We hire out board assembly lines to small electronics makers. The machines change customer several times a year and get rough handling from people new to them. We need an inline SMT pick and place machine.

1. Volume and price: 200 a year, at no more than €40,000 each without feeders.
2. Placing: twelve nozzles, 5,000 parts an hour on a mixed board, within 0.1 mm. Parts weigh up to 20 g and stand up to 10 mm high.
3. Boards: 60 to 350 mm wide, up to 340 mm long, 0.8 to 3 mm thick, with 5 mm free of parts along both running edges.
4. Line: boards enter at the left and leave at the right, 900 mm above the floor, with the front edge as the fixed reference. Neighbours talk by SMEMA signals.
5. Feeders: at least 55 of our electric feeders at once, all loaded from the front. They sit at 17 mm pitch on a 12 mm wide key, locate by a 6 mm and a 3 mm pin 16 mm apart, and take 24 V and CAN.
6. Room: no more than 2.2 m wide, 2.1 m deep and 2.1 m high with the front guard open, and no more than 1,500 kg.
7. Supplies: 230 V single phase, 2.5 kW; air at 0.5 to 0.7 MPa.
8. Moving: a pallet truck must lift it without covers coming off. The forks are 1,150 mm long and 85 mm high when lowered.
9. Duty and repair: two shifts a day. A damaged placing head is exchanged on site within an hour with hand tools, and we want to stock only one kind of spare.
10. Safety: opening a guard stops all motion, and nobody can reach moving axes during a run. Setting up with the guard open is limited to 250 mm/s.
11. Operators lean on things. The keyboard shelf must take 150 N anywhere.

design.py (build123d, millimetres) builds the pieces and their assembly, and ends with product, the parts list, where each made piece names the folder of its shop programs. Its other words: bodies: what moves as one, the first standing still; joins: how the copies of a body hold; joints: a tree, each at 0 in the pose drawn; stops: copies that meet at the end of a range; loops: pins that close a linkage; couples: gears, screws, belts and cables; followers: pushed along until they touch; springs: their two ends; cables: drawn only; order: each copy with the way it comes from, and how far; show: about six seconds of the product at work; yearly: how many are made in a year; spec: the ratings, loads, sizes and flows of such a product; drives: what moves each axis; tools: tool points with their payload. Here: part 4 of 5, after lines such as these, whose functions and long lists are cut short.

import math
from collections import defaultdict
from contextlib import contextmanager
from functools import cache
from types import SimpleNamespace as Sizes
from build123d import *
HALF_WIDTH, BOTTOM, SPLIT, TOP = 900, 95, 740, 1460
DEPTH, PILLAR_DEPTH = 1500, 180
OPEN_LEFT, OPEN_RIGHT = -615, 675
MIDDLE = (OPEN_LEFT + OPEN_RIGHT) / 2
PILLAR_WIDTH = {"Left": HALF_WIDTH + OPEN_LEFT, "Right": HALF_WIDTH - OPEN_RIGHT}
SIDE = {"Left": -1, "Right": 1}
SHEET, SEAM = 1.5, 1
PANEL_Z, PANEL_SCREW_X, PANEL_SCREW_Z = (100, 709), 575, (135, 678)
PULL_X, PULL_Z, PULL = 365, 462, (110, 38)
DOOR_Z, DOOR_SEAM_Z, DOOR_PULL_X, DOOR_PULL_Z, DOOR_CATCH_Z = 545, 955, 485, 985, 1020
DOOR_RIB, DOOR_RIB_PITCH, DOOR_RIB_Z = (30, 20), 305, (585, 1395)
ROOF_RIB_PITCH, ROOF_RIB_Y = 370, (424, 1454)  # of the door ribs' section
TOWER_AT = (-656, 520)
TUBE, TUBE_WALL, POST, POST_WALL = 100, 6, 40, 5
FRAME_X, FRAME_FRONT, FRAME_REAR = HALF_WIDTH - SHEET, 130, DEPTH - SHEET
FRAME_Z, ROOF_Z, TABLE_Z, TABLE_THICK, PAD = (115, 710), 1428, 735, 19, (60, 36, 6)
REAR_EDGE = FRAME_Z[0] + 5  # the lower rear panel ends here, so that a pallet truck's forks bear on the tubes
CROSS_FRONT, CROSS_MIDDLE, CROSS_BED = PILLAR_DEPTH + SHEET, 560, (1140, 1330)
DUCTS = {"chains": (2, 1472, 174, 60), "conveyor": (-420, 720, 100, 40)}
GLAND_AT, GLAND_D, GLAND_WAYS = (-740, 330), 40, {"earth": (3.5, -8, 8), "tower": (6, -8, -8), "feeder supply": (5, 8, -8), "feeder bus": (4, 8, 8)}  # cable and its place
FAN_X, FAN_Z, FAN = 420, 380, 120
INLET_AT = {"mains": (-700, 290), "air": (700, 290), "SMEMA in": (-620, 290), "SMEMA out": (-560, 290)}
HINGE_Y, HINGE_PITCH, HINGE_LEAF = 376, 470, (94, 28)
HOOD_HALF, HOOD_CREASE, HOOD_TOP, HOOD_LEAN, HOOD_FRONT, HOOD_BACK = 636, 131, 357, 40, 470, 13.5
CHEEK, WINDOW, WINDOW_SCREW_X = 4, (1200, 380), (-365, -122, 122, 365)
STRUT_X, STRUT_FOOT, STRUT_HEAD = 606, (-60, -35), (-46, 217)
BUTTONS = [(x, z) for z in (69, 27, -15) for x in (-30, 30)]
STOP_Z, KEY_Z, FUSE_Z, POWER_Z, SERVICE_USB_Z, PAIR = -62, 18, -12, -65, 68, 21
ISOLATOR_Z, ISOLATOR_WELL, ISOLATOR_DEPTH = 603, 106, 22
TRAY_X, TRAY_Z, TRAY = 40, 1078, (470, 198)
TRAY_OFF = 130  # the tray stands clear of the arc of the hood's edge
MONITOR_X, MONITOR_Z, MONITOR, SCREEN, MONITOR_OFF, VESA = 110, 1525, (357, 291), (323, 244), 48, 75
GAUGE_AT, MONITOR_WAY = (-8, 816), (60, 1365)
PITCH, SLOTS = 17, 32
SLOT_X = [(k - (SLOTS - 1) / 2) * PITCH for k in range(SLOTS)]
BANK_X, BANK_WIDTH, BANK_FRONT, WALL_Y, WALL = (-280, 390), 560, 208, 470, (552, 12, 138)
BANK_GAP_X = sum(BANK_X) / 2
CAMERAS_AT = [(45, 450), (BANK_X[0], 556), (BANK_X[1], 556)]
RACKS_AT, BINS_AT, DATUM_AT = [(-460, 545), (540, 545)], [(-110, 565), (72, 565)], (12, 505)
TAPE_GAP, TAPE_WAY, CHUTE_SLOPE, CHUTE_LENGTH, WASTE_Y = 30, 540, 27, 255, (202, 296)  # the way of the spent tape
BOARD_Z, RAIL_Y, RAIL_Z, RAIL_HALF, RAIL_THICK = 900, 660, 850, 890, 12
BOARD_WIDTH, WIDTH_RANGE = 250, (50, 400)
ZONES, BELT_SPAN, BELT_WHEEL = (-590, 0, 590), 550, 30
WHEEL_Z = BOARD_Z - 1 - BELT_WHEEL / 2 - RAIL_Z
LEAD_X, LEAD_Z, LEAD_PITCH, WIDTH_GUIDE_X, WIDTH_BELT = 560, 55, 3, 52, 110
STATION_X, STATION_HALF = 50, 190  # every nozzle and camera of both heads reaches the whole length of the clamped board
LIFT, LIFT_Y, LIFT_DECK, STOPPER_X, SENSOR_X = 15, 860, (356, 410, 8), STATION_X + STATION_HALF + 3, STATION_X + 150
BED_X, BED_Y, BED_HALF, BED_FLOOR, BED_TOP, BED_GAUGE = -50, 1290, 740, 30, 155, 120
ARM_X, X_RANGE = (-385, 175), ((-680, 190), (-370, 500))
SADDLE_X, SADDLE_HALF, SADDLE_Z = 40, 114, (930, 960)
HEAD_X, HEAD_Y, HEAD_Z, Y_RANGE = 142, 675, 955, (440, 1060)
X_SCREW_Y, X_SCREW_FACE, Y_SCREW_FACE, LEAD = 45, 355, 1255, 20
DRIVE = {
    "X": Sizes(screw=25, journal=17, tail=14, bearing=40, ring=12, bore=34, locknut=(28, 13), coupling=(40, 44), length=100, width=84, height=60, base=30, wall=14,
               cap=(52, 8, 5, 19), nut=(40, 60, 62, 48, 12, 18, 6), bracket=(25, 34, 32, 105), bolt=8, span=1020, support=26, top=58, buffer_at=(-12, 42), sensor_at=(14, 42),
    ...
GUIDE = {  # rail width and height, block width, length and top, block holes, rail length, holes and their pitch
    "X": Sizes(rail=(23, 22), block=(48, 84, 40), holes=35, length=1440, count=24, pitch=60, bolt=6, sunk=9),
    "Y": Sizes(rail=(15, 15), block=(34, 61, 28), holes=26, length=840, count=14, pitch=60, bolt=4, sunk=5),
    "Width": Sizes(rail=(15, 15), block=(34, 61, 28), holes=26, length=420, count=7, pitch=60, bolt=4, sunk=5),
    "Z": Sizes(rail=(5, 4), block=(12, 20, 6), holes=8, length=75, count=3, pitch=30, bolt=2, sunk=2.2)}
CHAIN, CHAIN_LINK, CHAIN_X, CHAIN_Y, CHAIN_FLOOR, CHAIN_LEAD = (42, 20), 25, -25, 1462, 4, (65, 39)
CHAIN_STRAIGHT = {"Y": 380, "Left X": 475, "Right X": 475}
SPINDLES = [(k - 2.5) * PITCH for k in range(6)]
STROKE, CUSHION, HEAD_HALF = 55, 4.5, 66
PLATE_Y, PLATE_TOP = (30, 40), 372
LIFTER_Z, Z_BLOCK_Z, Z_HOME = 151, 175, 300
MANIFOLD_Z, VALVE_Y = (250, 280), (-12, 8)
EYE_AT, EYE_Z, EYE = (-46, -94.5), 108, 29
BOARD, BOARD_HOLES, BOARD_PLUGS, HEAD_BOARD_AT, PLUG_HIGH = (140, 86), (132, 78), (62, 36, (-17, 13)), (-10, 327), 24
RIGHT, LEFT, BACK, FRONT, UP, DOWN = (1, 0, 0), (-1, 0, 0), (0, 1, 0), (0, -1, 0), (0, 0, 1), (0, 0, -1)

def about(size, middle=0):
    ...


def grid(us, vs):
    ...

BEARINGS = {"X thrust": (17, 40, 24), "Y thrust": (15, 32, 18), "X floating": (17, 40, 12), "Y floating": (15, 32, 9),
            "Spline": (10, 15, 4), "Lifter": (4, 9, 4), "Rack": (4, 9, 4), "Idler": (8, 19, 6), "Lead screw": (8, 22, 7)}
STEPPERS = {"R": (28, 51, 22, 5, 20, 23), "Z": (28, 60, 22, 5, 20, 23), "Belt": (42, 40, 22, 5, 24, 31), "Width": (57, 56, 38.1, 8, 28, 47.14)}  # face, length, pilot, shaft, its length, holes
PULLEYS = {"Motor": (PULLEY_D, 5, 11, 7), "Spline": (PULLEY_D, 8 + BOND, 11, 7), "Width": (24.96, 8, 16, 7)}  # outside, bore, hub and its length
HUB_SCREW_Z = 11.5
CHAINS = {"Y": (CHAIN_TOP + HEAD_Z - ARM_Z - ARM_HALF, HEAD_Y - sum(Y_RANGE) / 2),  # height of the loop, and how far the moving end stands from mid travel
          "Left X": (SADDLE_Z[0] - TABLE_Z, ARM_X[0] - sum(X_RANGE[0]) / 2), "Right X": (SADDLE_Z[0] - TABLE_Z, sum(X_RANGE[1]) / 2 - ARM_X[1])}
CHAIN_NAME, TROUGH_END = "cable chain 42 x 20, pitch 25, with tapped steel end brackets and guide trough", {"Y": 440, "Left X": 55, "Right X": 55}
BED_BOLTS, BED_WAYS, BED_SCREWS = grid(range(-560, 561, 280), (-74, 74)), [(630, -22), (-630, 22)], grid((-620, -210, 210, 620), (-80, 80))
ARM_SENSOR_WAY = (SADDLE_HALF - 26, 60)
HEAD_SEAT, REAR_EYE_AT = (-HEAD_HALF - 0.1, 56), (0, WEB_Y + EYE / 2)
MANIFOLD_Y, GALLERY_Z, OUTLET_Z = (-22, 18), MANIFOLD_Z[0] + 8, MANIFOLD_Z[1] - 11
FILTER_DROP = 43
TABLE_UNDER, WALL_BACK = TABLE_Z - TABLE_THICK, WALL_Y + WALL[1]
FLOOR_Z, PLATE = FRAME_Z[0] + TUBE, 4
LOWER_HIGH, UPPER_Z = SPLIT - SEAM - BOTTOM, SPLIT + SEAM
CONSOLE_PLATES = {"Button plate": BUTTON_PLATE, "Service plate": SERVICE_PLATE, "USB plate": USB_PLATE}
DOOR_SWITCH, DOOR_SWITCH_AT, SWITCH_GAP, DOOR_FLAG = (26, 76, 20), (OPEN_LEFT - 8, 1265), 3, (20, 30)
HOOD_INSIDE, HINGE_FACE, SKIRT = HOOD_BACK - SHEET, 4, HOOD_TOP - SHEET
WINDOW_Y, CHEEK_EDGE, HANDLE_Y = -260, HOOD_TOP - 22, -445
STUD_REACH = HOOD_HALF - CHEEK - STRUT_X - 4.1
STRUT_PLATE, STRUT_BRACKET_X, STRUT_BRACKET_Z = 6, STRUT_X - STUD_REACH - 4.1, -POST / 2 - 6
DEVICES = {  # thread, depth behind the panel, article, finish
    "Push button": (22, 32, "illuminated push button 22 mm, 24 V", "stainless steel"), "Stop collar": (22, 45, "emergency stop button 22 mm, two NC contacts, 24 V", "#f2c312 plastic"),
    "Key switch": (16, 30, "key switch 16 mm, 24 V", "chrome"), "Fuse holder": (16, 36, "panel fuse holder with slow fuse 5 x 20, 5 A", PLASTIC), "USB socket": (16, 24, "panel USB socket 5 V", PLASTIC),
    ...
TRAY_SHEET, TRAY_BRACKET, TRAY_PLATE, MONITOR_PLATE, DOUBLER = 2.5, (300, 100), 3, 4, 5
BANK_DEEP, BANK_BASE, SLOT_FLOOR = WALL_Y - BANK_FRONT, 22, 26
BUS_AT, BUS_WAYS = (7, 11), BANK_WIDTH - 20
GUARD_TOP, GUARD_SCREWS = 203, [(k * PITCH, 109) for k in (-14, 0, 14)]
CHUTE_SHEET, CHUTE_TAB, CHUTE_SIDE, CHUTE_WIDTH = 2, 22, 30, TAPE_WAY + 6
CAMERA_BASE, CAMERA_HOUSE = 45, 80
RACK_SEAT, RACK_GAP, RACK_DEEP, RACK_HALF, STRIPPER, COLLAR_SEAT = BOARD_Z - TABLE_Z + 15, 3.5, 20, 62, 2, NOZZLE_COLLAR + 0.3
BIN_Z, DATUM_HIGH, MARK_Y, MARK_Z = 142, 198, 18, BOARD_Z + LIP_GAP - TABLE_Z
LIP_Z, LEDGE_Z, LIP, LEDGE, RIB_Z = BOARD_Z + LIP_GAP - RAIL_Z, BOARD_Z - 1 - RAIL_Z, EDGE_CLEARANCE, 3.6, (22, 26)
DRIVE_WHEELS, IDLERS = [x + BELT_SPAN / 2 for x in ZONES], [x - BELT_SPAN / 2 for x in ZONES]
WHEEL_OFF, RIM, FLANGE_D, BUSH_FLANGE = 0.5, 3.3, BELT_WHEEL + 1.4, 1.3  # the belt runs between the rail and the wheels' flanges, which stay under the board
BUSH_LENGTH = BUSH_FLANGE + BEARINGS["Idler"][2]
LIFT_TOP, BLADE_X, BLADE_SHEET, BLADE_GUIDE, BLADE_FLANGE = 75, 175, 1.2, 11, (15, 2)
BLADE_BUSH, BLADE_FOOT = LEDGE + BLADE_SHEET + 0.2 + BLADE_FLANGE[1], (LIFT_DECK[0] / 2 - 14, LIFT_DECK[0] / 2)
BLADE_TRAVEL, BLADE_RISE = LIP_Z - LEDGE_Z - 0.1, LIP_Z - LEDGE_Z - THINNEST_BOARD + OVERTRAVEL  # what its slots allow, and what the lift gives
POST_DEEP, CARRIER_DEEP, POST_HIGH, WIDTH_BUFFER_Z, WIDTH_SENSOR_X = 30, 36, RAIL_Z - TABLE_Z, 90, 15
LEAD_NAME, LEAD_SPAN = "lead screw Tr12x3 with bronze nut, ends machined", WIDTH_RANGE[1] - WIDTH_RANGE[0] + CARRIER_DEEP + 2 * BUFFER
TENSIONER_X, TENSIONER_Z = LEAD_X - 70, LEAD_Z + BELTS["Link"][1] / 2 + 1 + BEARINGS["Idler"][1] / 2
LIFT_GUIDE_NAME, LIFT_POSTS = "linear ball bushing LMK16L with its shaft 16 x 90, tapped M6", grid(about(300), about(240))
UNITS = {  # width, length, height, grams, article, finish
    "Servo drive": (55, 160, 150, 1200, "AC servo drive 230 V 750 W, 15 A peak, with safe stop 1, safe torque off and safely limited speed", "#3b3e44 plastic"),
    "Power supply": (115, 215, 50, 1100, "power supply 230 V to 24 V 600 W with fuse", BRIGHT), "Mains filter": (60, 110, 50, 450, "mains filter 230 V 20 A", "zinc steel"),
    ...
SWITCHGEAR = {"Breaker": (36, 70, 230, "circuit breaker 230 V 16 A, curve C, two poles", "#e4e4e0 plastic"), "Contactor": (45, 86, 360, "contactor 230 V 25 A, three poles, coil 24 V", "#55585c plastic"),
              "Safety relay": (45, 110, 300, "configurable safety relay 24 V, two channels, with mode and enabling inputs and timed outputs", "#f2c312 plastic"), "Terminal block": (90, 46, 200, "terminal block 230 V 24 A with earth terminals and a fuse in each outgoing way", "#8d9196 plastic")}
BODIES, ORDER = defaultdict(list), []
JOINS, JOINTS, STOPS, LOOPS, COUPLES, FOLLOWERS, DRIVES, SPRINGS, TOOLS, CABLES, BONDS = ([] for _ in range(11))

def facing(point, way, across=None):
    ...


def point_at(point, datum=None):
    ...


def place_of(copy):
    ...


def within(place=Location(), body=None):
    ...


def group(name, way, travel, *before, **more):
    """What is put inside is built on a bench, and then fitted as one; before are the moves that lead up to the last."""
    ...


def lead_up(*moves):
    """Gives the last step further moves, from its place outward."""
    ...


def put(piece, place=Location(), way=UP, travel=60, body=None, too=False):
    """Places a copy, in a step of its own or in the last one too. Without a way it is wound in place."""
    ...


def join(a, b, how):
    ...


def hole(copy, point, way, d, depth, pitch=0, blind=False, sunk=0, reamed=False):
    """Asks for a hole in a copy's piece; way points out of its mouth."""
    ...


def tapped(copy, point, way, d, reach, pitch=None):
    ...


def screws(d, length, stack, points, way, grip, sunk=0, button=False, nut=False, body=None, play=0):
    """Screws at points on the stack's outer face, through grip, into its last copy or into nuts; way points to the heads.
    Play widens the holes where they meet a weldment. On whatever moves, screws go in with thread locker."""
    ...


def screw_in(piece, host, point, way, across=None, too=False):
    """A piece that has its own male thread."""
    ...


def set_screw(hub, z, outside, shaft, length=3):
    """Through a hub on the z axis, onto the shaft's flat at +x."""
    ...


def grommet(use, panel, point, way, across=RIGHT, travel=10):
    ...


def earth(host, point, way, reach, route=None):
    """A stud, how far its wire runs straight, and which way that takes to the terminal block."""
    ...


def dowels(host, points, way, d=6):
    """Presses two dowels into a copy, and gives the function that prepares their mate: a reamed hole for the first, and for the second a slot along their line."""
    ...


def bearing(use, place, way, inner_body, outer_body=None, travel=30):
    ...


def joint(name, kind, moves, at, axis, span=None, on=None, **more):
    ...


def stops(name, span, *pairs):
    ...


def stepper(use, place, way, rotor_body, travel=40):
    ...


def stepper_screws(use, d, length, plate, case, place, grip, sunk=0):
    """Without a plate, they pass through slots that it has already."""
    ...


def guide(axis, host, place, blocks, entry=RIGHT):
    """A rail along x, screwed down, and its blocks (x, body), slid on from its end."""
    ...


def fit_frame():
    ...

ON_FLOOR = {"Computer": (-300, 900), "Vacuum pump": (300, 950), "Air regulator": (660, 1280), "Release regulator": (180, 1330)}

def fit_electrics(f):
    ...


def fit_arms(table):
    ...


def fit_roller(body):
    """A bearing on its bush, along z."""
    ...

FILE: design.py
def fit_conveyor_rail(name, posts, deck, station):
    """A rail with its three belts; its inner face looks toward +y."""
    with group("conveyor rail", UP, 70, (2 * RAIL_HALF + 30, 0, 0)):
        rail = put("Conveyor rail")
        for k, (drive_x, idler_x) in enumerate(zip(DRIVE_WHEELS, IDLERS)):
            zone, idler = f"{name} belt {k + 1}", f"{name} idler {k + 1}"
            seat = facing((drive_x, -RAIL_THICK, WHEEL_Z), BACK, DOWN)
            case, shaft = stepper("Belt", seat, FRONT, zone)
            stepper_screws("Belt", 3, 12, rail, case, seat, RAIL_THICK, 4)
            with within(seat * Pos(0, 0, RAIL_THICK + WHEEL_OFF), zone):
                wheel = put("Belt wheel", travel=15)
                set_screw(wheel, 9, 16, STEPPERS["Belt"][3], 6)
            with within(facing((idler_x, 0, WHEEL_Z), BACK)):
                with group("idler", UP, 15):
                    bush, outer = fit_roller(idler)
                    tyre = put("Idler wheel", Pos(0, 0, WHEEL_OFF), travel=10, body=idler)
                    join(tyre, outer, "glue")  # retaining compound
                screws(5, 16, [bush, rail], [(0, 0, BUSH_LENGTH)], UP, BUSH_LENGTH, button=True)
            belt = put("Edge belt", facing((idler_x, WHEEL_OFF + 0.1, WHEEL_Z), BACK, RIGHT), None)  # stretched over both wheels
            joint(zone, "hinge", zone, (drive_x, 0, WHEEL_Z), (0, 1 if name == "front" else -1, 0))
            joint(idler, "hinge", idler, (idler_x, 0, WHEEL_Z), (0, 1 if name == "front" else -1, 0))
            COUPLES.append({"follows": idler, "drive": zone, "between": [tyre, wheel], "belt": belt})
            DRIVES.append({"joint": zone, "by": [case, shaft], "rated": 0.3, "peak": 0.4, "speed": 1150, "brake": False})
        clamp = f"{name} clamp"
        blade = put("Clamp blade", Pos(station, 0, 0), BACK, 15, clamp)
        for x in about(2 * BLADE_X, station):
            bush = put("Blade bush", facing((x, BLADE_BUSH, WHEEL_Z), FRONT), BACK, 10)
            screws(5, 16, [bush, rail], [(x, BLADE_BUSH, WHEEL_Z)], BACK, BLADE_BUSH, button=True)
        joint(clamp, "slide", clamp, (station, LEDGE + 0.7, WHEEL_Z), UP, (0, BLADE_TRAVEL))
        stops(clamp, (0, BLADE_TRAVEL), (blade, bush), (blade, bush))
        FOLLOWERS.append({"joint": clamp, "between": [blade, deck], "toward": -1})
        if name == "front":
            for x in ZONES:
                sensor = put("Board sensor", Pos(x + SENSOR_X, 0, 8), BACK, 10)
                screws(3, 25, [sensor, rail], [(x + u, 16, 8) for u in about(16, SENSOR_X)], BACK, 16)
            cylinder = put("Stop cylinder", Pos(STOPPER_X, 0, 0), BACK, 10)
            pin = put("Stop pin", Pos(STOPPER_X, 0, 0), body="stopper", too=True)
            screws(4, 40, [cylinder, rail], [(x, 30, 8) for x in about(16, STOPPER_X)], BACK, 30)
            joint("stopper", "slide", "stopper", (STOPPER_X, 20, 0), UP, (0, LIFT))
            stops("stopper", (0, LIFT), (pin, cylinder), (pin, cylinder))
            DRIVES.append({"joint": "stopper", "by": [cylinder, pin], "rated": 39, "peak": 55, "speed": 100, "brake": False})
    for x, post in zip((-LEAD_X, LEAD_X), posts):
        screws(5, 55, [rail, post], [(u, -RAIL_THICK / 2, LIP_Z + 3) for u in about(28, x)], UP, LIP_Z + 3, 12)

def fit_conveyor(table):
    post_y, carrier_y = RAIL_Y + 1, RAIL_Y + BOARD_WIDTH + RAIL_THICK - CARRIER_DEEP / 2
    posts, carriers, links, buffers = [], [], [], []
    for name, x in (("left lead screw", -LEAD_X), ("right lead screw", LEAD_X)):
        with within(Pos(x, 0, TABLE_Z)):
            rail_y = post_y + LEAD_SPAN / 2
            guide_block = guide("Width", table, Pos(WIDTH_GUIDE_X, rail_y, 0) * Rot(0, 0, 90), [(carrier_y - rail_y, "rear rail")])[0]
            axis = facing((0, post_y, LEAD_Z), BACK, UP)
            with group("lead screw", UP, 20):
                screw = put("Lead screw", axis, body=name)
                with within(body="rear rail"):
                    nut = put("Lead nut", facing((0, carrier_y - CARRIER_DEEP / 2, LEAD_Z), FRONT, RIGHT), too=True)
                    carriers.append(put("Rail carrier", Pos(0, carrier_y, 0), BACK, 230))
                    screws(4, 14, [nut, carriers[-1]], [(u, carrier_y - CARRIER_DEEP / 2 - 5, LEAD_Z) for u in about(33)], FRONT, 5)
                ends = []
                for y, way, turn in ((post_y, FRONT, 0), (post_y + LEAD_SPAN, BACK, 180)):
                    inner, outer = bearing("Lead screw", facing((0, y, LEAD_Z), way), way, name, travel=60)
                    ends.append(put("Conveyor post", Pos(0, y, 0) * Rot(0, 0, turn), way, 60))
                    join(inner, screw, "press")
                    join(outer, ends[-1], "press")
                    buffers.append(screw_in("Buffer", ends[-1], (0, y, WIDTH_BUFFER_Z), -Vector(way)))
                if x < 0:  # the width's reference
                    home = (WIDTH_SENSOR_X, post_y + LEAD_SPAN, WIDTH_BUFFER_Z)
                    screw_in("Limit sensor", ends[1], home, FRONT)
                    tapped(ends[1], home, FRONT, 8, POST_DEEP, 1)
                links.append([])
                for seat in (Pos(0, 0, -POST_DEEP - 16), Pos(0, 0, -POST_DEEP - 19) * Rot(180, 0, 0))[:1 + (x < 0)]:
                    with within(axis * seat, name):
                        links[-1].append(put("Width pulley", way=UP if links[-1] else DOWN, travel=40))
                        set_screw(links[-1][-1], HUB_SCREW_Z, PULLEYS["Width"][2], BEARINGS["Lead screw"][0], 6)
            for post, y in zip(ends, (post_y - POST_DEEP / 2, post_y + LEAD_SPAN + POST_DEEP / 2)):
                screws(6, 25, [post, table], [(u, y, 12) for u in about(70)], UP, 12)
            top = GUIDE["Width"].block[2] + 12
            screws(4, 16, [carriers[-1], guide_block], [(u, v, top) for u, v in grid(about(GUIDE["Width"].holes, WIDTH_GUIDE_X), about(GUIDE["Width"].holes, carrier_y))], UP, 12, body="rear rail")
            joint(name, "hinge", name, (0, post_y, LEAD_Z), BACK)
            posts.append(ends[0])
            if x < 0:
                COUPLES.append({"follows": name, "drive": "width", "ratio": -360 / LEAD_PITCH, "between": [screw, nut], "unit": True})
    with within(Pos(-LEAD_X - WIDTH_BELT, post_y - POST_DEEP - 2, TABLE_Z)):
        seat = facing((0, 0, LEAD_Z), FRONT, UP)
        with group("width motor", UP, 20):
            bracket = put("Width motor bracket")
            case, shaft = stepper("Width", seat, BACK, "width rotor")
            stepper_screws("Width", 4, 10, bracket, case, seat, 4)
            with within(seat * Pos(0, 0, 24) * Rot(180, 0, 0), "width rotor"):
                wheel = put("Width pulley", way=DOWN, travel=22)
                set_screw(wheel, HUB_SCREW_Z, PULLEYS["Width"][2], STEPPERS["Width"][3], 6)
        screws(6, 16, [bracket, table], [(u, -36, 4) for u in about(40)], UP, 4)
        joint("width rotor", "hinge", "width rotor", (0, 0, LEAD_Z), BACK)
        belt = put("Width belt", facing((0, -23.5, LEAD_Z), BACK, RIGHT), None)
        COUPLES.append({"follows": "width rotor", "drive": "left lead screw", "between": [wheel, links[0][1]], "belt": belt})
        belt = put("Link belt", facing((WIDTH_BELT, -13.5, LEAD_Z), BACK, RIGHT), None)
        COUPLES.append({"follows": "right lead screw", "drive": "left lead screw", "between": [links[1][0], links[0][0]], "belt": belt})
    with within(Pos(TENSIONER_X, post_y - POST_DEEP - 9.5 + BUSH_FLANGE, TABLE_Z)):
        bracket = put("Tensioner bracket", way=BACK, travel=10)
        screws(5, 12, [bracket, table], [(u, 20, 4) for u in about(20)], UP, 4)
        with within(facing((0, 0, TENSIONER_Z), FRONT)):
            with group("tensioner", UP, 15):
                bush, _ = fit_roller("tensioner")
            screws(5, 20, [bush, bracket], [(0, 0, BUSH_LENGTH)], UP, BUSH_LENGTH + 4, button=True, nut=True)
            joint("tensioner", "hinge", "tensioner", (0, 0, BUSH_LENGTH / 2), UP)
    span = [end - BOARD_WIDTH for end in WIDTH_RANGE]
    joint("width", "slide", "rear rail", (0, carrier_y, RAIL_Z), BACK, span)
    stops("width", span, *[(carriers[0], buffer) for buffer in buffers[:2]])
    DRIVES.append({"joint": "width", "by": [case, shaft], "rated": 400, "peak": 600, "speed": 20, "brake": False})
    with within(Pos(STATION_X, LIFT_Y, TABLE_Z)):
        cylinder, ram = put("Lift cylinder"), put("Lift ram", body="lift", too=True)
        screws(6, 25, [cylinder, table], [(u, v, 12) for u, v in grid(about(130), about(30))], UP, 12)
        guides, thick = [], LIFT_DECK[2]
        for x, y in LIFT_POSTS:  # they take the tilt when a narrow board loads one edge of the table
            with within(Pos(x, y, 0)):
                hole(table, (0, 0, 0), UP, 18, TABLE_THICK)
                bushing = put("Lift bushing", travel=20)
                guides.append(put("Lift post", body="lift", too=True))
                screws(4, 14, [bushing, table], [(u, v, 6) for u, v in grid(about(26.9), about(26.9))], UP, 6)
        with within(body="lift"):
            deck = put("Lift table", Pos(0, 0, LIFT_TOP))
            screws(6, 16, [deck, ram], [(u, v, LIFT_TOP + thick) for u, v in grid(about(40), about(30))], UP, thick, button=True)
            for post, (x, y) in zip(guides, LIFT_POSTS):
                screws(6, 16, [deck, post], [(x, y, LIFT_TOP + thick)], UP, thick, button=True, play=0.9)
            for k, x in enumerate((-150, -50, 50, 150)):
                join(put("Support pin", Pos(x, RAIL_Y + 26 - LIFT_Y, LIFT_TOP + thick), too=k > 0), deck, "magnet")  # parked where the narrowest board allows
        joint("lift", "slide", "lift", (0, 0, 40), UP, (0, LIFT))
        stops("lift", (0, LIFT), (ram, cylinder), (ram, cylinder))
        DRIVES.append({"joint": "lift", "by": [cylinder, ram], "rated": 400, "peak": 560, "speed": 50, "brake": False})
    with within(Pos(0, RAIL_Y, RAIL_Z)):
        fit_conveyor_rail("front", posts, deck, STATION_X)
    with within(Pos(0, RAIL_Y + BOARD_WIDTH, RAIL_Z) * Rot(0, 0, 180), "rear rail"):
        fit_conveyor_rail("rear", carriers[::-1], deck, -STATION_X)


def fit_stations(table):
    fall, edge = Vector(0, -math.cos(math.radians(CHUTE_SLOPE)), -math.sin(math.radians(CHUTE_SLOPE))), WALL_BACK + TAPE_GAP + 6
    for x in BANK_X:
        chute = put("Tape chute", facing((x, edge, TABLE_UNDER), -fall, LEFT), DOWN, 24)
        lead_up(fall * 420)
        screws(4, 25, [table, chute], [(x + u, edge + CHUTE_TAB / 2, TABLE_Z) for u in (-250, -90, 90, 250)], UP, TABLE_THICK)
        join(put("Waste box", Pos(x, 0, FLOOR_Z + PLATE), FRONT, 130), "Floor plate-1", "rests")
    for x, y in BINS_AT:
        stand = put("Bin stand", Pos(x, y, TABLE_Z), travel=20)
        screws(5, 12, [stand, table], [(u, y + 62, TABLE_Z + 4) for u in about(30, x)], UP, 4)
        join(put("Reject bin", Pos(x, y, TABLE_Z + BIN_Z), travel=10), stand, "magnet")
    for x in BANK_X:
        with within(Pos(x, BANK_FRONT, TABLE_Z)):
            locate = dowels(table, [(u, 130, 0) for u in about(440)], UP)
            with group("feeder bank", UP, 20):
                plate = put("Feeder plate")
                locate(plate)
                for u in SLOT_X:
                    hole(plate, (u, 0, 13), FRONT, 5, 8, blind=True)  # seats for the feeders' latches
                wall = put("Feeder wall", Pos(0, BANK_DEEP, 0), BACK, 10)
                screws(6, 25, [wall, plate], [(u, BANK_DEEP + WALL[1], 12) for u in (-240, -80, 80, 240)], BACK, WALL[1])
                for k, (u, z) in enumerate(GUARD_SCREWS):
                    put("Guard spacer", facing((u, BANK_DEEP + WALL[1], z), BACK), BACK, 10, too=k > 0)
                guard = put("Tape guard", Pos(0, BANK_DEEP + WALL[1], 0), BACK, 20)
                screws(5, 40, [guard, wall], [(u, BANK_DEEP + WALL[1] + TAPE_GAP + SHEET, z) for u, z in GUARD_SCREWS], BACK, TAPE_GAP + SHEET, button=True)
                for way in (LEFT, RIGHT)[:1 + (x < 0)]:
                    screw_in("Bank plug", plate, (way[0] * BANK_WIDTH / 2, *BUS_AT), way)
                strip = put("Contact strip", Pos(0, 0, BANK_BASE), travel=30)
                screws(3, 10, [strip, plate], [(k * PITCH, 6, SLOT_FLOOR - 0.2) for k in (-14, 0, 14)], UP, SLOT_FLOOR - 0.2 - BANK_BASE, button=True)
            screws(6, 30, [plate, table], [(u, v, SLOT_FLOOR) for u, v in grid((SLOT_X[1], SLOT_X[-2]), (95, 220))], UP, SLOT_FLOOR, 7)
    for x, y in CAMERAS_AT:
        with within(Pos(x, y, TABLE_Z)):
            with group("camera station", UP, 20):
                base = put("Camera base")
                camera = put("Camera", Pos(0, 0, 59) * Rot(0, 180, 0))
                screws(3, 25, [base, camera], [(0, 36, 59 - z) for z in (20, 40)], BACK, 21.5)
                housing = put("Camera housing", Pos(0, 0, CAMERA_BASE), travel=80)
                screws(4, 45, [base, housing], [(u, v, 0) for u, v in grid(about(48), about(48))[::3]], DOWN, CAMERA_BASE, 8)
                join(put("Camera glass", Pos(0, 0, CAMERA_BASE + CAMERA_HOUSE - 2), travel=5), housing, "glue")
            screws(5, 55, [base, table], [(u, 0, CAMERA_BASE) for u in about(72)], UP, CAMERA_BASE)
    for x, y in RACKS_AT:
        with within(Pos(x, y, TABLE_Z)):
            rack = put("Nozzle rack")
            screws(5, 25, [rack, table], [(u, 0, 12) for u in about(2 * RACK_HALF + 12)], UP, 12)
            stripper = put("Nozzle stripper", Pos(0, 0, RACK_SEAT + RACK_GAP), travel=10)
            screws(3, 8, [stripper, rack], [(u, 0, RACK_SEAT + RACK_GAP + STRIPPER) for u in about(2 * RACK_HALF - 10)], UP, STRIPPER, button=True)


def fit_device(name, panel, point, way, across=RIGHT, *rest):
    d, depth, *_ = DEVICES[name]
    hole(panel, point, way, d + 0.3, SHEET)
    with within(facing(point, way, across)):
        put(name, travel=depth + 2)
        for piece in rest:
            put(piece, too=True)
        put(f"Ring nut M{d}", Pos(0, 0, -SHEET - 4), DOWN, depth)


def fit_console(pillar):
    plates = {}
    for name, (z, w, h) in CONSOLE_PLATES.items():
        plates[name] = put(name, Pos(0, 0, z), FRONT, 10)
        for k, (u, v) in enumerate(grid(about(w - 11), about(h - 11, z))):
            put("Panel screw", facing((u, -SHEET, v), FRONT), FRONT, 8, too=k > 0)
            hole(plates[name], (u, -SHEET, v), FRONT, 3.2, SHEET)
            hole(pillar, (u, 0, v), FRONT, 2.3, SHEET)
    devices = {"Button plate": [("Push button", x, z) for x, z in BUTTONS] + [("Stop collar", 0, STOP_Z, "Stop head")], "USB plate": [("USB socket", x, 4) for x in (-PAIR, PAIR)],
               "Service plate": [("USB socket", -PAIR, SERVICE_USB_Z - 4), ("Start button", -14, POWER_Z), ("Off button", 14, POWER_Z)] + [(name, x, z) for name, z in (("Key switch", KEY_Z), ("Fuse holder", FUSE_Z)) for x in (-PAIR, PAIR)]}
    for plate, fitted in devices.items():
        for name, x, z, *rest in fitted:
            fit_device(name, plates[plate], (x, -SHEET, CONSOLE_PLATES[plate][0] + z), FRONT, RIGHT, *rest)
    feet, under = about(PILLAR_WIDTH["Right"] - 44), TRAY_Z - TRAY_SHEET
    with group("keyboard tray", FRONT, 20):
        tray = put("Keyboard tray", facing((TRAY_X, -TRAY_OFF, TRAY_Z), FRONT, LEFT))
        brackets = [put("Tray bracket", facing((x - 17, 0, under), UP, FRONT), DOWN, 20) for x in feet]
        for bracket in brackets:
            join(bracket, tray, "weld")  # spot welds
    for bracket, x in zip(brackets, feet):
        doubler = put("Tray doubler", Pos(x, SHEET, under - 48), BACK, 10)
        screws(5, 10, [bracket, pillar, doubler], [(x, -TRAY_PLATE, z) for z in about(64, under - 48)], FRONT, TRAY_PLATE + SHEET, button=True, play=1)
    grommet("Monitor", pillar, (MONITOR_WAY[0], 0, MONITOR_WAY[1]), FRONT)
    with within(Pos(MONITOR_X, 0, MONITOR_Z)):
        bracket = put("Monitor bracket", way=FRONT, travel=10)
        doubler = put("Monitor doubler", Pos(-45.5, SHEET, -104), BACK, 10)
        screws(5, 12, [bracket, pillar, doubler], [(x, -MONITOR_PLATE, z) for x, z in grid((-66, -22), (-124, -98))], FRONT, MONITOR_PLATE + SHEET, button=True)
        monitor = put("Monitor", Pos(0, -MONITOR_OFF, 0), FRONT, 10)
        put("Screen", Pos(0, -MONITOR_OFF, 0), too=True)
        screws(4, 10, [bracket, monitor], [(x, MONITOR_PLATE - MONITOR_OFF, z) for x, z in grid(about(VESA), about(VESA))], BACK, MONITOR_PLATE)  # VESA 75
    return tray


def fit_covers(f):
    def fix(cover, member, points, way):
        screws(5, 10, [cover, member], points, way, SHEET, button=True, play=1.5)

    def door_switch(host, place, through):
        with within(place):
            switch, spots = put("Door switch", travel=10), about(DOOR_SWITCH[1] - 20)
            if through:
                screws(4, 25, [host, switch], [(0, y, -SHEET) for y in spots], DOWN, SHEET + DOOR_SWITCH[2], nut=True)
            else:
                screws(4, 25, [switch, host], [(0, y, DOOR_SWITCH[2]) for y in spots], UP, DOOR_SWITCH[2])

    door_switch(f.beams[0], facing((MIDDLE - HOOD_HALF - SWITCH_GAP - DOOR_SWITCH[1] / 2, HINGE_Y + HINGE_FACE, ROOF_Z - POST / 2 + 4), FRONT, UP), False)  # it loses the cheek, and so tells the controller that the hood is up
    with group("roof", UP, 60):
        roof = put("Roof", Pos(MIDDLE, 0, ROOF_Z))
        for k in range(4):
            rib = put("Roof rib", Pos(MIDDLE + (k - 1.5) * ROOF_RIB_PITCH, sum(ROOF_RIB_Y) / 2, ROOF_Z - DOOR_RIB[1] / 2), DOWN, 10)
            join(rib, roof, "weld")  # MAG stitches
        earth(roof, (OPEN_LEFT + 40, HINGE_Y + 80, ROOF_Z), DOWN, 50, "roof")
    for beam in f.beams:
        fix(roof, beam, [(MIDDLE + x, place_of(beam)[1].position.Y, ROOF_Z + SHEET) for x in (-600, -200, 200, 600)], UP)
    sill = put("Sill", Pos(MIDDLE, PILLAR_DEPTH - 15, TABLE_Z))
    screws(4, 10, [sill, "Table-1"], [(MIDDLE + x, PILLAR_DEPTH + 14, TABLE_Z + SHEET) for x in (-620, 25, 620)], UP, SHEET, button=True)
    with group("front panel", FRONT, 30):
        panel = put("Front panel", Pos(MIDDLE, PILLAR_DEPTH, PANEL_Z[0]))
        earth(panel, (BANK_GAP_X, PILLAR_DEPTH + SHEET, 260), BACK, 110)
        for x in (-PULL_X, PULL_X):
            join(put("Panel pull", Pos(MIDDLE + x, PILLAR_DEPTH, PULL_Z), FRONT, 25), panel, "snap")
    for member, z in zip((f.low[0], f.high[0]), PANEL_SCREW_Z):
        screws(6, 10, [panel, member], [(MIDDLE + x, PILLAR_DEPTH, z) for x in (-PANEL_SCREW_X, PANEL_SCREW_X)], FRONT, SHEET, button=True, play=1.4)
    switches, lower_z, upper_z, rear_y = {}, (270, 560), (800, 1060, 1330), FRAME_REAR - TUBE / 2
    for side, s in SIDE.items():
        out, outer, inner, middle = (s, 0, 0), s * HALF_WIDTH, s * (HALF_WIDTH - PILLAR_WIDTH[side]), s * (HALF_WIDTH - PILLAR_WIDTH[side] / 2)
        with group("lower side cover", out, 20):
            cover = put("Lower side cover", Pos(outer - s * SHEET / 2, 0, BOTTOM))
            earth(cover, (outer - s * SHEET, 340, 260), -Vector(out), 60)
        for leg, y in zip(f.legs[side], (PILLAR_DEPTH + 25, rear_y)):
            fix(cover, leg, [(outer, y, z) for z in lower_z], out)
        for member in (f.lower[side], f.upper[side]):
            fix(cover, member, [(outer, 830, place_of(member)[1].position.Z)], out)
        with group("side cover", UP, 40):
            cover = put(f"{side} side cover", Pos(outer, 0, UPPER_Z))
            earth(cover, (outer - s * SHEET, 300, 820), -Vector(out), 80, side)
            if side == "Left":
                fit_device("Signal tower", cover, (*TOWER_AT, TOP), UP, FRONT, "Tower lens")
        for post, y in zip(f.posts[side], (PILLAR_DEPTH + 20, FRAME_REAR - POST)):
            fix(cover, post, [(outer, y, z) for z in upper_z], out)
        fix(cover, f.rails[side], [(outer, y, ROOF_Z - POST / 2) for y in (620, 1040)], out)
        with within(Pos(middle, 0, 0)):
            with group("lower pillar", FRONT, 190):
                lower = put(f"{side} lower pillar", Pos(0, 0, BOTTOM))
                if side == "Right":
                    well = put("Isolator well", Pos(0, SHEET, ISOLATOR_Z), BACK, 10)
                    join(well, lower, "weld")  # spot welds
                    face = (0, SHEET + ISOLATOR_DEPTH, ISOLATOR_Z)
                    earth(well, Vector(face) + (-48, SHEET, 0), BACK, 20, side)
                    fit_device("Isolator plate", well, face, FRONT, RIGHT, "Isolator knob")
                    put("Isolator switch", facing(face, FRONT, RIGHT), BACK, 10)
                else:
                    earth(lower, (0, SHEET, ISOLATOR_Z), BACK, 20, side)
            with group("upper pillar", FRONT, 190):
                upper = put(f"{side} upper pillar", Pos(0, 0, UPPER_Z))
                earth(upper, (s * 80, SHEET, 820), BACK, 20, side)
                x, y = inner - middle, HINGE_Y - CHEEK_EDGE + 15
                switches[side] = put("Hood switch", facing((x, y, 1100), -Vector(out), BACK), -Vector(out), 10)
                screws(4, 20, [switches[side], upper], [(x - s * 18, y, z) for z in about(36, 1100)], -Vector(out), 18 + SHEET, 5, nut=True)
                lead_up((0, PILLAR_DEPTH, 0))
                hole(upper, (x, y, 1100), -Vector(out), 8, SHEET)  # for the switch's lead
                join(put("Hood guide", facing((x, 110, 1408), -Vector(out), BACK), -Vector(out), 10), upper, "glue")
                if side == "Right":
                    tray = fit_console(upper)
                else:
                    fit_device("Pressure display", upper, (GAUGE_AT[0], 0, GAUGE_AT[1]), FRONT)
        for pillar, post, y, heights in ((lower, f.legs[side][0], PILLAR_DEPTH - 25, lower_z), (upper, f.posts[side][0], PILLAR_DEPTH - 20, upper_z)):
            fix(pillar, post, [(outer, y, z) for z in heights], out)
            fix(pillar, f.inner[side], [(inner, CROSS_FRONT - POST / 2, z) for z in heights], -Vector(out))
        with group("rear panel", BACK, 40):
            panel = put(f"{side} rear panel", Pos(middle, FRAME_REAR, DOOR_Z + SEAM))
            earth(panel, (s * 730, FRAME_REAR, 660), FRONT, 25, "waist")
            catch = put("Door catch", facing((inner, FRAME_REAR, DOOR_CATCH_Z), FRONT, -Vector(out)), FRONT, 10)
            screws(4, 8, [panel, catch], [(inner + s * 9, DEPTH, z) for z in about(40, DOOR_CATCH_Z)], BACK, SHEET, button=True)
            join(put("Hood guide", facing((inner + s * 4, FRAME_REAR, ROOF_Z - POST - 20), FRONT, UP), FRONT, 10), panel, "glue")
            if side == "Left":
                door_switch(panel, facing((DOOR_SWITCH_AT[0], FRAME_REAR, DOOR_SWITCH_AT[1]), FRONT, RIGHT), True)
        fix(panel, f.posts[side][1], [(outer - s * (SHEET + POST / 2), DEPTH, z) for z in (830, 1200)], BACK)
        for member, z in ((f.beams[1], ROOF_Z - POST / 2), (f.waist, DOOR_Z + 25)):
            fix(panel, member, [(inner + s * 30, DEPTH, z)], BACK)
    for piece, x in (("Keyboard", 0), ("Mouse", 218)):
        join(put(piece, Pos(HALF_WIDTH - PILLAR_WIDTH["Right"] / 2 + x, -TRAY_OFF - TRAY[1] / 2, TRAY_Z), travel=10), tray, "rests")
    with group("rear door", BACK, 30):
        door = put("Rear door", Pos(MIDDLE, FRAME_REAR, 0))
        flag = put("Door flag", Pos(DOOR_SWITCH_AT[0] + DOOR_SWITCH[0] / 2 + SWITCH_GAP, FRAME_REAR, DOOR_SWITCH_AT[1]), FRONT, 10)
        join(flag, door, "weld")  # spot welds, before the ribs
        ribs = [put("Door rib", Pos(MIDDLE + k * DOOR_RIB_PITCH, DEPTH + DOOR_RIB[1] / 2, sum(DOOR_RIB_Z) / 2), BACK, 10) for k in range(-2, 3)]
        skirt = put("Rear door skirt", Pos(MIDDLE, FRAME_REAR, 0), FRONT, 10)
        for skin, rib in grid((door, skirt), ribs):
            join(rib, skin, "weld")  # MAG stitches
        earth(skirt, (-560, FRAME_REAR, 660), FRONT, 25, "waist")
        for x in (-DOOR_PULL_X, DOOR_PULL_X):
            join(put("Door pull", Pos(MIDDLE + x, DEPTH, DOOR_PULL_Z) * Rot(0, 0, 180), BACK, 25), door, "snap")
    for skin, member, z in ((door, f.beams[1], ROOF_Z - POST / 2), (skirt, f.waist, DOOR_Z + 25)):
        fix(skin, member, [(MIDDLE + x, DEPTH, z) for x in (-560, 0, 560)], BACK)
    with group("lower rear panel", BACK, 40):
        panel = put("Lower rear panel", Pos(0, FRAME_REAR, REAR_EDGE))
        earth(panel, (-200, FRAME_REAR, 260), FRONT, 100, "behind")
        for x in (-FAN_X, FAN_X):
            fan = put("Fan", facing((x, FRAME_REAR, FAN_Z), FRONT, RIGHT), FRONT, 10)
            screws(4, 12, [panel, fan], [(u, DEPTH, v) for u, v in grid(about(105, x), about(105, FAN_Z))], BACK, SHEET, button=True)
        for name, (x, z) in zip(("Mains gland", "Air inlet", "SMEMA socket", "SMEMA socket"), INLET_AT.values()):
            fit_device(name, panel, (x, DEPTH, z), BACK)
    for member, z in ((f.waist, DOOR_Z - 25), (f.low[2], FRAME_Z[0] + TUBE / 2 - 25)):
        fix(panel, member, [(x, DEPTH, z) for x in (-760, 0, 760)], BACK)
    return switches["Left"]


def fit_hood(beam, brackets, switch):
    leaves = []
    with group("hood", FRONT, 40), within(body="hood"):
        hood = put("Hood")
        cheeks = {s: put("Hood cheek", Pos(s * (HOOD_HALF - CHEEK / 2), 0, 0), (s, 0, 0), 10) for s in (-1, 1)}
        strip = put("Hinge strip", way=FRONT, travel=10)
        for copy in (*cheeks.values(), strip):
            join(copy, hood, "weld")  # TIG stitches
        window = put("Window", Pos(0, WINDOW_Y, SKIRT), DOWN, 30)
        screws(4, 10, [hood, window], [(x, y, HOOD_TOP) for x, y in grid(WINDOW_SCREW_X, about(WINDOW[1] - 30, WINDOW_Y))], UP, SHEET + 4, button=True, nut=True, play=0.7)  # the pane grows with heat
        handle = put("Hood handle", Pos(0, HANDLE_Y, HOOD_TOP), travel=10)
        screws(5, 20, [window, hood, handle], [(x, HANDLE_Y + 7, SKIRT - 4) for x in about(146)], DOWN, SHEET + 4, button=True)
        for x in (-HINGE_PITCH, 0, HINGE_PITCH):
            leaf = put("Hinge hood leaf", Pos(x, 0, 0), FRONT, 10)
            leaves.append((put("Hinge frame leaf", Pos(x, 0, 0), body="frame", too=True), x))
            screws(5, 8, [leaf, strip], [(x + u, HINGE_FACE - 2, 19) for u in (-34, 0, 34)], FRONT, 2, button=True)
    for leaf, x in leaves:
        screws(5, 8, [leaf, beam], [(x + u, HINGE_FACE - 2, -19) for u in (-34, 0, 34)], FRONT, 2, button=True)
    for name, s in (("left", -1), ("right", 1)):
        out, along = Vector(s, 0, 0), Vector(0, *STRUT_HEAD) - Vector(0, *STRUT_FOOT)
        place, foot_at, head_at = facing((s * STRUT_X, *STRUT_FOOT), along, RIGHT), Vector(s * STRUT_BRACKET_X, *STRUT_FOOT), Vector(s * (HOOD_HALF - CHEEK), *STRUT_HEAD)
        ends, studs = ((head_at, -out, "hood"), (foot_at, out, "frame")), []
        with group("strut", FRONT, 60):
            plunger = put("Strut rod", place, body=f"{name} strut rod")
            barrel = put("Strut barrel", place, body=f"{name} strut barrel", too=True)
            for at, way, body in ends:
                studs.append(put("Strut stud", facing(at, way), -way, 15, body))
                put("Strut clip", facing(at + way * (STUD_REACH + 8.25), way, BACK), FRONT, 10, body)
        for (at, way, body), stud, host, thick, length in zip(ends, studs, (cheeks[s], brackets[s]), (CHEEK, STRUT_PLATE), (12, 16)):
            screws(5, length, [host, stud], [at - way * thick], -way, thick, button=True, body=body)
        joint(f"{name} strut foot", "hinge", f"{name} strut rod", (s * STRUT_X, *STRUT_FOOT), RIGHT)
        joint(f"{name} strut", "slide", f"{name} strut barrel", (s * STRUT_X, *STRUT_FOOT), along.normalized(), on=f"{name} strut rod")
        LOOPS.append({"between": [f"{name} strut barrel", "hood"], "at": point_at((s * STRUT_X, *STRUT_HEAD)), "axis": list(RIGHT)})
    joint("hood", "hinge", "hood", (0, 0, 0), RIGHT, (0, 90), holds_by=[barrel, plunger])  # the gas in both struts holds it up
    stops("hood", (0, 90), (plunger, barrel), (cheeks[-1], switch))


frame = fit_frame()
fit_electrics(frame)
with group("table", UP, 15, (0, 1320, 0)):
    table = put("Table", Pos(0, 0, TABLE_Z))
    earth(table, (-790, 420, TABLE_Z), UP, 20, "gland")
    join(put("Table gland", Pos(*GLAND_AT, TABLE_Z), travel=25), table, "snap")
    screws(8, 35, [table, put("Datum post", Pos(*DATUM_AT, TABLE_Z))], [(*DATUM_AT, TABLE_UNDER)], DOWN, TABLE_THICK)
    hole("Datum post-1", (DATUM_AT[0], DATUM_AT[1] + MARK_Y, TABLE_Z + MARK_Z), UP, 3, 4, blind=True)
for pad, member, x, y in frame.pads:
    screws(6, 35, [table, pad, member], [(x, y, TABLE_Z)], UP, TABLE_THICK + PAD[2], play=1.4)
fit_conveyor(table)
fit_stations(table)
fit_arms(table)
hood_switch = fit_covers(frame)
with within(Pos(MIDDLE, HINGE_Y, ROOF_Z)):
    fit_hood(frame.beams[0], frame.strut_brackets, hood_switch)

# ---------------------------------------------------------------- cables and hoses

BODY_OF = {copy: body for body, copies in BODIES.items() for copy in copies}
BLACK_CABLE, RED_WIRE, GREY_CABLE, SERVO_CABLE, HOSE, EARTH = "black rubber", "#b02a22 rubber", "#70747a rubber", "#e0701a rubber", "#1c4f86 plastic", "#7fb52a rubber"
LANES, LOOM_Y, WAY_Z, WAIST_GAP = defaultdict(int), (300, 380), FLOOR_Z + PLATE + 60, (1372, DOOR_Z + TUBE / 2 + 7.5)
ACROSS_CHAIN = {"vacuum": (8, -12.5, -2.8), "air": (8, -4, -2.8), "servo": (7, 4.2, -3.2), "encoder": (6, 12, -3.5),  # diameter, and place in the chain's section
                "head": (6, -8.3, 3.7), "camera": (5, 0, 4), "rear camera": (5, -14.2, 4.2), "near limit": (3, 5.5, 4), "far limit": (3, 9.5, 4), "arm limit": (3, 13.5, 4)}


def lane(name, pitch, count):
    """The next free place of a bundle, measured from its middle."""
    LANES[name] += 1
    return ((LANES[name] - 1) % count - (count - 1) / 2) * pitch


def corner(copy, *point, radius=0):
    return Sizes(body=BODY_OF[copy], at=Vector(point_at(point, place_of(copy)[1])), radius=radius)


def onward(corners, *moves):
    """Each move sets some of x, y and z, and may pass to another body."""
    for move in moves:
        last = corners[-1]
        corners = corners + [Sizes(body=move.get("body", last.body), at=Vector(*(move.get(axis, v) for axis, v in zip("xyz", last.at))), radius=0)]
    return corners


def lead(copy, point, way, reach, *moves):
    return onward([corner(copy, *point), corner(copy, *(Vector(point) + Vector(way) * reach))], *moves)


def cable(d, finish, corners):
    """Rounds the corners to four diameters or more, where there is room."""
    kept, through = corners[:1], []
    for here, after in zip(corners[1:], corners[2:] + [None]):
        before = here.at - kept[-1].at
        if before.length > 0.01 and not (after and after.body == here.body == kept[-1].body and before.normalized().cross(after.at - here.at).length < 0.01):
            kept.append(here)
    ways = [(b.at - a.at).normalized() for a, b in zip(kept, kept[1:])]
    rooms = [(b.at - a.at).length * (0.9 if a is kept[0] or b is kept[-1] else 0.5) for a, b in zip(kept, kept[1:])]
    stations = [(kept[0].body, kept[0].at, ways[0])]
    for here, a, b, *room in zip(kept[1:], ways, ways[1:], rooms, rooms[1:]):
        half = math.acos(max(-1, min(1, a.dot(b)))) / 2
        leg = min((here.radius or 4 * d + 2) * math.tan(half), *room)
        middle = [(here.body, here.at + (b - a).normalized() * leg * math.tan(half / 2), (a + b).normalized())] if here.radius else []
        stations += [(here.body, here.at - a * leg, a), *middle, (here.body, here.at + b * leg, b)]
    for body, at, way in stations + [(kept[-1].body, kept[-1].at, ways[-1])]:
        if not through or (at - Vector(through[-1][1])).length > 0.5:
            through.append([body, [round(v, 2) for v in at], [round(v, 3) for v in way]])
    CABLES.append({"d": d, "finish": finish, "through": through})


def loom(d, finish, a, b):
    """Joins two runs in the room in front of the backplate."""
    y = next((run[-1].at.Y for run in (a, b) if LOOM_Y[0] <= run[-1].at.Y <= LOOM_Y[1]), None) or sum(LOOM_Y) / 2 + lane("loom", 8, 9)
    end = b[-1].at
    moves = [{"x": end.X}, {"z": end.Z}] if min(abs(end.X - a[-1].at.X), abs(end.Z - a[-1].at.Z)) > 8 * d else [{"x": end.X, "z": end.Z}]
    cable(d, finish, onward(a, {"y": y}, *moves) + b[::-1])


def socket(copy, end=1):
    """A run from the next free pins of a unit's upper (1) or lower (-1) socket."""
    piece = place_of(copy)[0]
    if piece in SWITCHGEAR:
        w, high, *_ = SWITCHGEAR[piece]
        return lead(copy, (lane((copy, end), 7, w // 8), 33 * end, 0.7 * high), UP, 10)
    if piece == "Driver board":
        return lead(copy, (lane((copy, end), PITCH, 6), -BOARD_PLUGS[1], 1.6) if end < 0 else (BOARD_PLUGS[0], BOARD_PLUGS[2][int(lane((copy, end), 1, 2) > 0)], 1.6), UP, 20)
    w, length, high, *_ = UNITS[piece]
    return lead(copy, (lane((copy, end), 7, w // 10), end * (length / 2 - 12), high + 10), UP, 6)


def from_behind(run, x, y=None):
    """On through one of the backplate's three ways."""
    across, up = lane(("way", x), 9, 11), (LANES["way", x] - 1) // 11 % 3 * 10 - 10
    return onward(run, {"y": y + across} if y else {}, {"x": x + across, "z": WAY_Z + up}, {"y": CROSS_MIDDLE - 20})


def from_computer():
    return from_behind(onward(socket("Computer-1", lane("computer", 2, 2)), {"z": 450}, {"x": -60}), 0)


def from_pillar(run, side):
    x, y = SIDE[side] * 757 + lane((side, "x"), 5, 12), 110 + lane((side, "y"), 6, 5)
    return onward(run, {"y": y}, {"x": x, "z": run[-1].at.Z - 60}, {"z": 460 + lane((side, "z"), 6, 13)}, {"y": LOOM_Y[0] - 10})


def from_conveyor(run):
    x, y, *_ = DUCTS["conveyor"]
    return from_behind(onward(run, {"x": x + lane("conveyor x", 8, 9)}, {"y": y + lane("conveyor y", 8, 2) - 6}, {"z": 450}), -560)


def through_gland(run, key):
    _, x, y = GLAND_WAYS[key]
    return onward(run, {"x": GLAND_AT[0] + x, "y": GLAND_AT[1] + y}, {"z": 640})


def past_waist(run):
    """From the rear covers forward over the waist member, and on to the backplate."""
    return from_behind(onward(run, {"z": WAIST_GAP[1]}, {"y": WAIST_GAP[0]}, {"z": 440}), -560 if run[-1].at.X < 0 else 560, 1200)


def chain_corners(chain, key):
    """From the trough's end round the loop to the moving end."""
    use, (_, across, up) = place_of(chain)[0][:-6], ACROSS_CHAIN[key]
    (high, shift), trough = CHAINS[use], chain.replace("chain", "chain trough")
    low, top = CHAIN_FLOOR + 0.1 + CHAIN[1] / 2 + up, high - CHAIN[1] / 2 - up
    radius = (top - low) / 2
    turn = (shift - CHAIN_STRAIGHT[use]) / 2 - radius
    return [corner(trough, TROUGH_END[use], across, low), corner(chain, turn, across, low, radius=radius), corner(chain, turn, across, top, radius=radius), corner(chain, shift + 1, across, top)]

def wire_arm(n):
    """What passes the X chain: the Y drive's cables, and those that go on through the Y chain to the head."""
    side, plate, d = ("Left X", "Right X")[n - 1], f"Head plate-{n}", DRIVE["Y"]
    head = lambda *points: [corner(plate, *point) for point in points]
    ends = {"vacuum": head((-112, 110, 325), (-118, VALVE_Y[0], 295), (-118, VALVE_Y[0], GALLERY_Z), (-78, VALVE_Y[0], GALLERY_Z)),
            "air": head((-102, 98, 325), (-108, VALVE_Y[1], 300), (-108, VALVE_Y[1], GALLERY_Z), (-78, VALVE_Y[1], GALLERY_Z)),
            "head": head((-125, 150, 310), (-125, 107, 305), (-95, 107, 305)) + lead(f"Driver board-{2 * n + 1}", (BOARD_PLUGS[0], BOARD_PLUGS[2][0], 1.6), UP, PLUG_HIGH)[::-1],
            "rear camera": head((-110, 136, 300), (-100, 136, 225), (REAR_EYE_AT[0], 136, 225), (REAR_EYE_AT[0], 120, EYE_Z + 78), (*REAR_EYE_AT, EYE_Z + 78), (*REAR_EYE_AT, EYE_Z + 58)),
            "camera": head((-132, 88, 318), (-132, -30, 270), (*EYE_AT, 230), (*EYE_AT, EYE_Z + 58))}
    leads = {"servo": lead(f"Y servo-{n}", (51 - d.body, 0, d.flange / 2 + 12), UP, 45), "encoder": lead(f"Y servo-{n}", (17 - d.body, 0, d.flange / 2 + 12), UP, 30),
             "near limit": lead(f"Y motor bracket-{n}", (-18, *d.sensor_at), LEFT, 25, {"x": ARM_X[n - 1] + 88, "y": Y_SCREW_FACE + 70}),
             "far limit": lead(f"Y end support-{n}", (18, *d.sensor_at), RIGHT, 28, {"x": ARM_X[n - 1] - 28})}
    if n == 1:
        leads["arm limit"] = lead("Saddle-1", (SADDLE_HALF - 18, ARM_SENSOR_WAY[1], (SADDLE_Z[1] - SADDLE_Z[0]) / 2), LEFT, 12, {"z": SADDLE_Z[1] + 80})
    for k, (key, (size, *_)) in enumerate(item for item in ACROSS_CHAIN.items() if item[0] in ends | leads):
        below = chain_corners(f"{side} chain-1", key)
        y, rise = below[0].at.Y, below[-1].at.X + (76 + 1.5 * ACROSS_CHAIN[key][2]) * (3 - 2 * n)
        if key in ends:
            above = chain_corners(f"Y chain-{n}", key)
            upper = onward(above[:1], {"y": y})[::-1] + onward(above[1:], {"y": ends[key][0].at.Y}) + ends[key]
        else:
            upper = onward(leads[key], {"y": y})[::-1]
        run = onward(below, {"x": rise}, {"z": upper[0].at.Z - 50}) + upper
        duct_x = DUCTS["chains"][0] - (4 + 7.5 * k) * (3 - 2 * n)  # the thickest go down furthest from the trough, in the widest bend
        run = onward(run[::-1], {"x": duct_x}, {"z": WAIST_GAP[1]}, {"y": WAIST_GAP[0]}, {"z": 420})
        if key == "vacuum":
            cable(size, HOSE, onward(run, {"y": 1150 + 12 * n}, {"x": ON_FLOOR["Vacuum pump"][0] + 20 * n - 30}, {"z": 350}) + [corner("Vacuum pump-1", 20 * n - 30, 120, 350 - FLOOR_Z - PLATE)])
        elif key == "air":
            cable(size, HOSE, onward(run, {"y": ON_FLOOR["Release regulator"][1] + 12 * n - 18, "z": 400}, {"z": FLOOR_Z + PLATE + 115}) + [corner("Release regulator-1", -35, 12 * n - 18, 115)])
        elif key.endswith("camera"):
            end = socket("Computer-1")
            cable(size, BLACK_CABLE, onward(run, {"y": 1150}, {"x": end[0].at.X, "z": 440}, {"y": end[0].at.Y}) + end[::-1])
        else:
            source = socket(f"Servo drive-{n + 2}", -1 if key == "servo" else 1) if key in ("servo", "encoder") else socket("Terminal block-1" if key == "head" else "Motion controller-1", -1)
            loom(size, SERVO_CABLE if key == "servo" else BLACK_CABLE, source, from_behind(run, 0, 1200))


def wire_head(n):
    plate, first = f"Head plate-{n}", 6 * (n - 1) + 1
    head = lambda *points: [corner(plate, *point) for point in points]
    boards, (side_x, edge, bus), over = (f"Driver board-{2 * n}", f"Driver board-{2 * n + 1}"), BOARD_PLUGS, PLATE_TOP + 3.5
    plug = lambda board, u, v, *moves: lead(boards[board], (u, v, 1.6), UP, PLUG_HIGH, *moves)[::-1]
    mouth, turn = MANIFOLD_Y[0] - 8, (176, 216)
    for k, x in enumerate(SPINDLES):
        loop = head((x, mouth, OUTLET_Z - FILTER_DROP + 8), (x, mouth, turn[0]), (x + 2, mouth - 32, turn[0]), (x + 5, mouth - 32, turn[1]), (x + 5, mouth + 6, turn[1]))
        cable(4, HOSE, loop + lead(f"Spindle fitting-{first + k}", (0, 0, 8), UP, turn[1] - LIFTER_Z - 22)[::-1])  # one turn, edgewise to the row, gives the stroke
        cable(3, BLACK_CABLE, lead(f"Z motor-{first + k}", (0, 7, -STEPPERS["Z"][1] - 5), DOWN, 14) + plug(1, -x, -edge, {"y": HEAD_Y + 119}))
        side, y, z = HEAD_HALF + 3 + 3.2 * (k % 2), 67.4 + 3.2 * (k // 2), 156 + 3.2 * (k // 2)
        run = lead(f"R motor-{first + k}", (0, 7, -STEPPERS["R"][1] - 5), DOWN, z - 140)
        cable(3, BLACK_CABLE, run + head((side, run[-1].at.Y - HEAD_Y, z), (side, y, z), (side, y, 232), (62, y, 256), (62, y, 270)) + plug(0, -x, -edge, {"z": HEAD_Z + 270}))
        for row, y in enumerate(VALVE_Y):
            for pin, finish in ((x - 0.75, RED_WIRE), (x + 0.75, BLACK_CABLE)):
                cable(1.3, finish, head((pin, y, MANIFOLD_Z[1] + 33), (pin - 3 * row, y, over)) + plug(row, -pin, edge, {"z": HEAD_Z + over}))
    for a, b in zip(SPINDLES, SPINDLES[1:]):
        cable(2.5, GREY_CABLE, head((a + 1, -36.2, OUTLET_Z), (b - 1, -36.2, OUTLET_Z)))  # from sensor to sensor
    sensors = [head((SPINDLES[-1] + 1, -36.2, OUTLET_Z), (56, -36.2, OUTLET_Z), (56, -30, 330), (56, 0, over)), head((52, 27, 305), (52, 24, over))]  # vacuum, and Z home
    for row, run in enumerate(sensors):
        cable(2.5, GREY_CABLE, run + plug(row, -side_x, 8, {"z": HEAD_Z + over}))
    cable(4, BLACK_CABLE, plug(0, side_x, bus[1])[::-1] + head((-83, 71, 340), (-83, 107, 340)) + plug(1, side_x, bus[1]))  # supply and bus, from board to board


def wire_x_drive(n):
    d, bed = DRIVE["X"], lambda x, y, z: dict(zip("xyz", (BED_X + x, BED_Y + y, TABLE_Z + z)))
    (x, y), (far_x, far_y), sign = BED_WAYS[n - 1], BED_WAYS[2 - n], 3 - 2 * n
    down = lambda run: from_behind(onward(run, {"z": 470}), 0, 1200)
    for size, finish, end, reach, u in ((8, SERVO_CABLE, -1, 51, -8), (6, BLACK_CABLE, 1, 17, 2)):
        run = lead(f"X servo-{n}", (reach - d.body, 0, d.flange / 2 + 12), UP, 22 + reach / 3, {"x": BED_X + x + u, "y": BED_Y + y + u / 2})
        loom(size, finish, socket(f"Servo drive-{n}", end), down(run))
    near = lead(f"X motor bracket-{n}", (-18, *d.sensor_at), LEFT, 24, bed(sign * (X_SCREW_FACE + 65), y, 150), bed(x + 10, y, 150))
    far = lead(f"X end support-{n}", (18, *d.sensor_at), RIGHT, 26, bed(-sign * (d.span - X_SCREW_FACE + 44), sign * 10, 42), bed(far_x, far_y - 10 * sign, 42))
    for run in (near, far):
        loom(3, BLACK_CABLE, socket("Motion controller-1", -1), down(run))


def wire_conveyor():
    table = {"z": TABLE_Z + 16}
    for k in range(2 * len(ZONES)):
        run = lead(f"Belt motor-{k + 1}", (0, 10.5, -STEPPERS["Belt"][1] - 5), DOWN, 7 if k < 3 else 16)
        if k < 3:
            run = onward(run, {"y": RAIL_Y - 52 + 4 * k, **table})
        else:  # along the rail's back, and down in a rolling loop that follows it to the widest board
            x, back, high = DUCTS["conveyor"][0] + 8 * k, RAIL_Y + BOARD_WIDTH + RAIL_THICK + 4, RAIL_Z + 8 - 4 * k
            radius = (high - table["z"]) / 2
            turn = back + 20 + (WIDTH_RANGE[1] - BOARD_WIDTH) / 2 + radius
            run = onward(run, {"z": high}, {"y": back}, {"x": x}) + [corner("Table-1", x, turn, z - TABLE_Z, radius=radius) for z in (high, table["z"])]
            run = onward(run, {"y": 800})
        loom(4, GREY_CABLE, socket("Driver board-1", -1), from_conveyor(run))
    for k in range(len(ZONES)):
        run = lead(f"Board sensor-{k + 1}", (0, 8, -6), DOWN, 90 - 4 * k) if ZONES[k] else lead(f"Board sensor-{k + 1}", (0, 8, -6), DOWN, 11, {"y": RAIL_Y - 18}, {"z": TABLE_Z + 31})
        loom(3, BLACK_CABLE, lead("Driver board-1", (-BOARD_PLUGS[0], 5 + 3 * k, 1.6), UP, 20), from_conveyor(run))
    loom(3, BLACK_CABLE, socket("Motion controller-1"), from_conveyor(lead("Limit sensor-1", (0, 0, -18), DOWN, 28, {"z": TABLE_Z + 24})))
    for x, load in zip(SPINDLES, ["Terminal block-1"] * 4 + ["Valve pair-1"] * 2):  # the tower's three colours and buzzer, and both valves
        loom(3, BLACK_CABLE, lead("Driver board-1", (x, BOARD_PLUGS[1], 1.6), UP, 20), socket(load))
    loom(5, GREY_CABLE, socket("Width driver-1", -1), from_conveyor(lead("Width motor-1", (0, 14, -STEPPERS["Width"][1] - 5), DOWN, 20, {"x": -620, "z": TABLE_Z + 24}, {"y": RAIL_Y - 38})))  # round the front of the post
    for size in (6, 6, 4, 4):  # both cylinders' lines pass the hold valves
        loom(size, HOSE, socket("Valve pair-1"), socket("Hold valves-1", -1))
    for z, size, finish, source in ((20, 6, HOSE, "Hold valves-1"), (50, 6, HOSE, "Hold valves-1"), (35, 3, BLACK_CABLE, "Motion controller-1")):
        loom(size, finish, socket(source), from_conveyor(lead("Lift cylinder-1", (-56, 0, z), LEFT, 40)))
    for x, size, finish, source in ((-8, 4, HOSE, "Hold valves-1"), (8, 4, HOSE, "Hold valves-1"), (0, 3, BLACK_CABLE, "Motion controller-1")):
        loom(size, finish, socket(source), from_conveyor(lead("Stop cylinder-1", (x, 24, -32), DOWN, 60 + x)))
    for k in range(len(CAMERAS_AT)):
        run = lead(f"Camera-{k + 1}", (0, 0, 58), UP, 8)
        y = run[0].at.Y - 8
        loom(5, BLACK_CABLE, onward(run, {"y": y, "z": TABLE_UNDER - 5}, {"z": 630}, {"y": min(y, 480)}, {"z": 560 - 8 * k}), from_computer())  # under the chutes
    for key, source, x in (("feeder supply", "Terminal block-1", -2.5), ("feeder bus", "Motion controller-1", 2.5)):
        run = lead("Bank plug-1", (x, 0, 26), UP, 110 + 4 * x, {"y": GLAND_AT[1] - 60, "z": TABLE_Z + 32})
        loom(GLAND_WAYS[key][0], BLACK_CABLE, socket(source), through_gland(run, key))
    cable(5, HOSE, [corner(f"Bank plug-{k}", 0, 0, 26) for k in (2, 3)])  # a blue lead takes the bus on to the second bank
    for k in (1, 2, 3):
        cable(2, BLACK_CABLE, lead(f"Bank plug-{k}", (0, 0, -6), DOWN, (BANK_WIDTH - BUS_WAYS) / 2 - 6, {"z": TABLE_Z + BANK_BASE}))


ENABLING = "Push button-5"
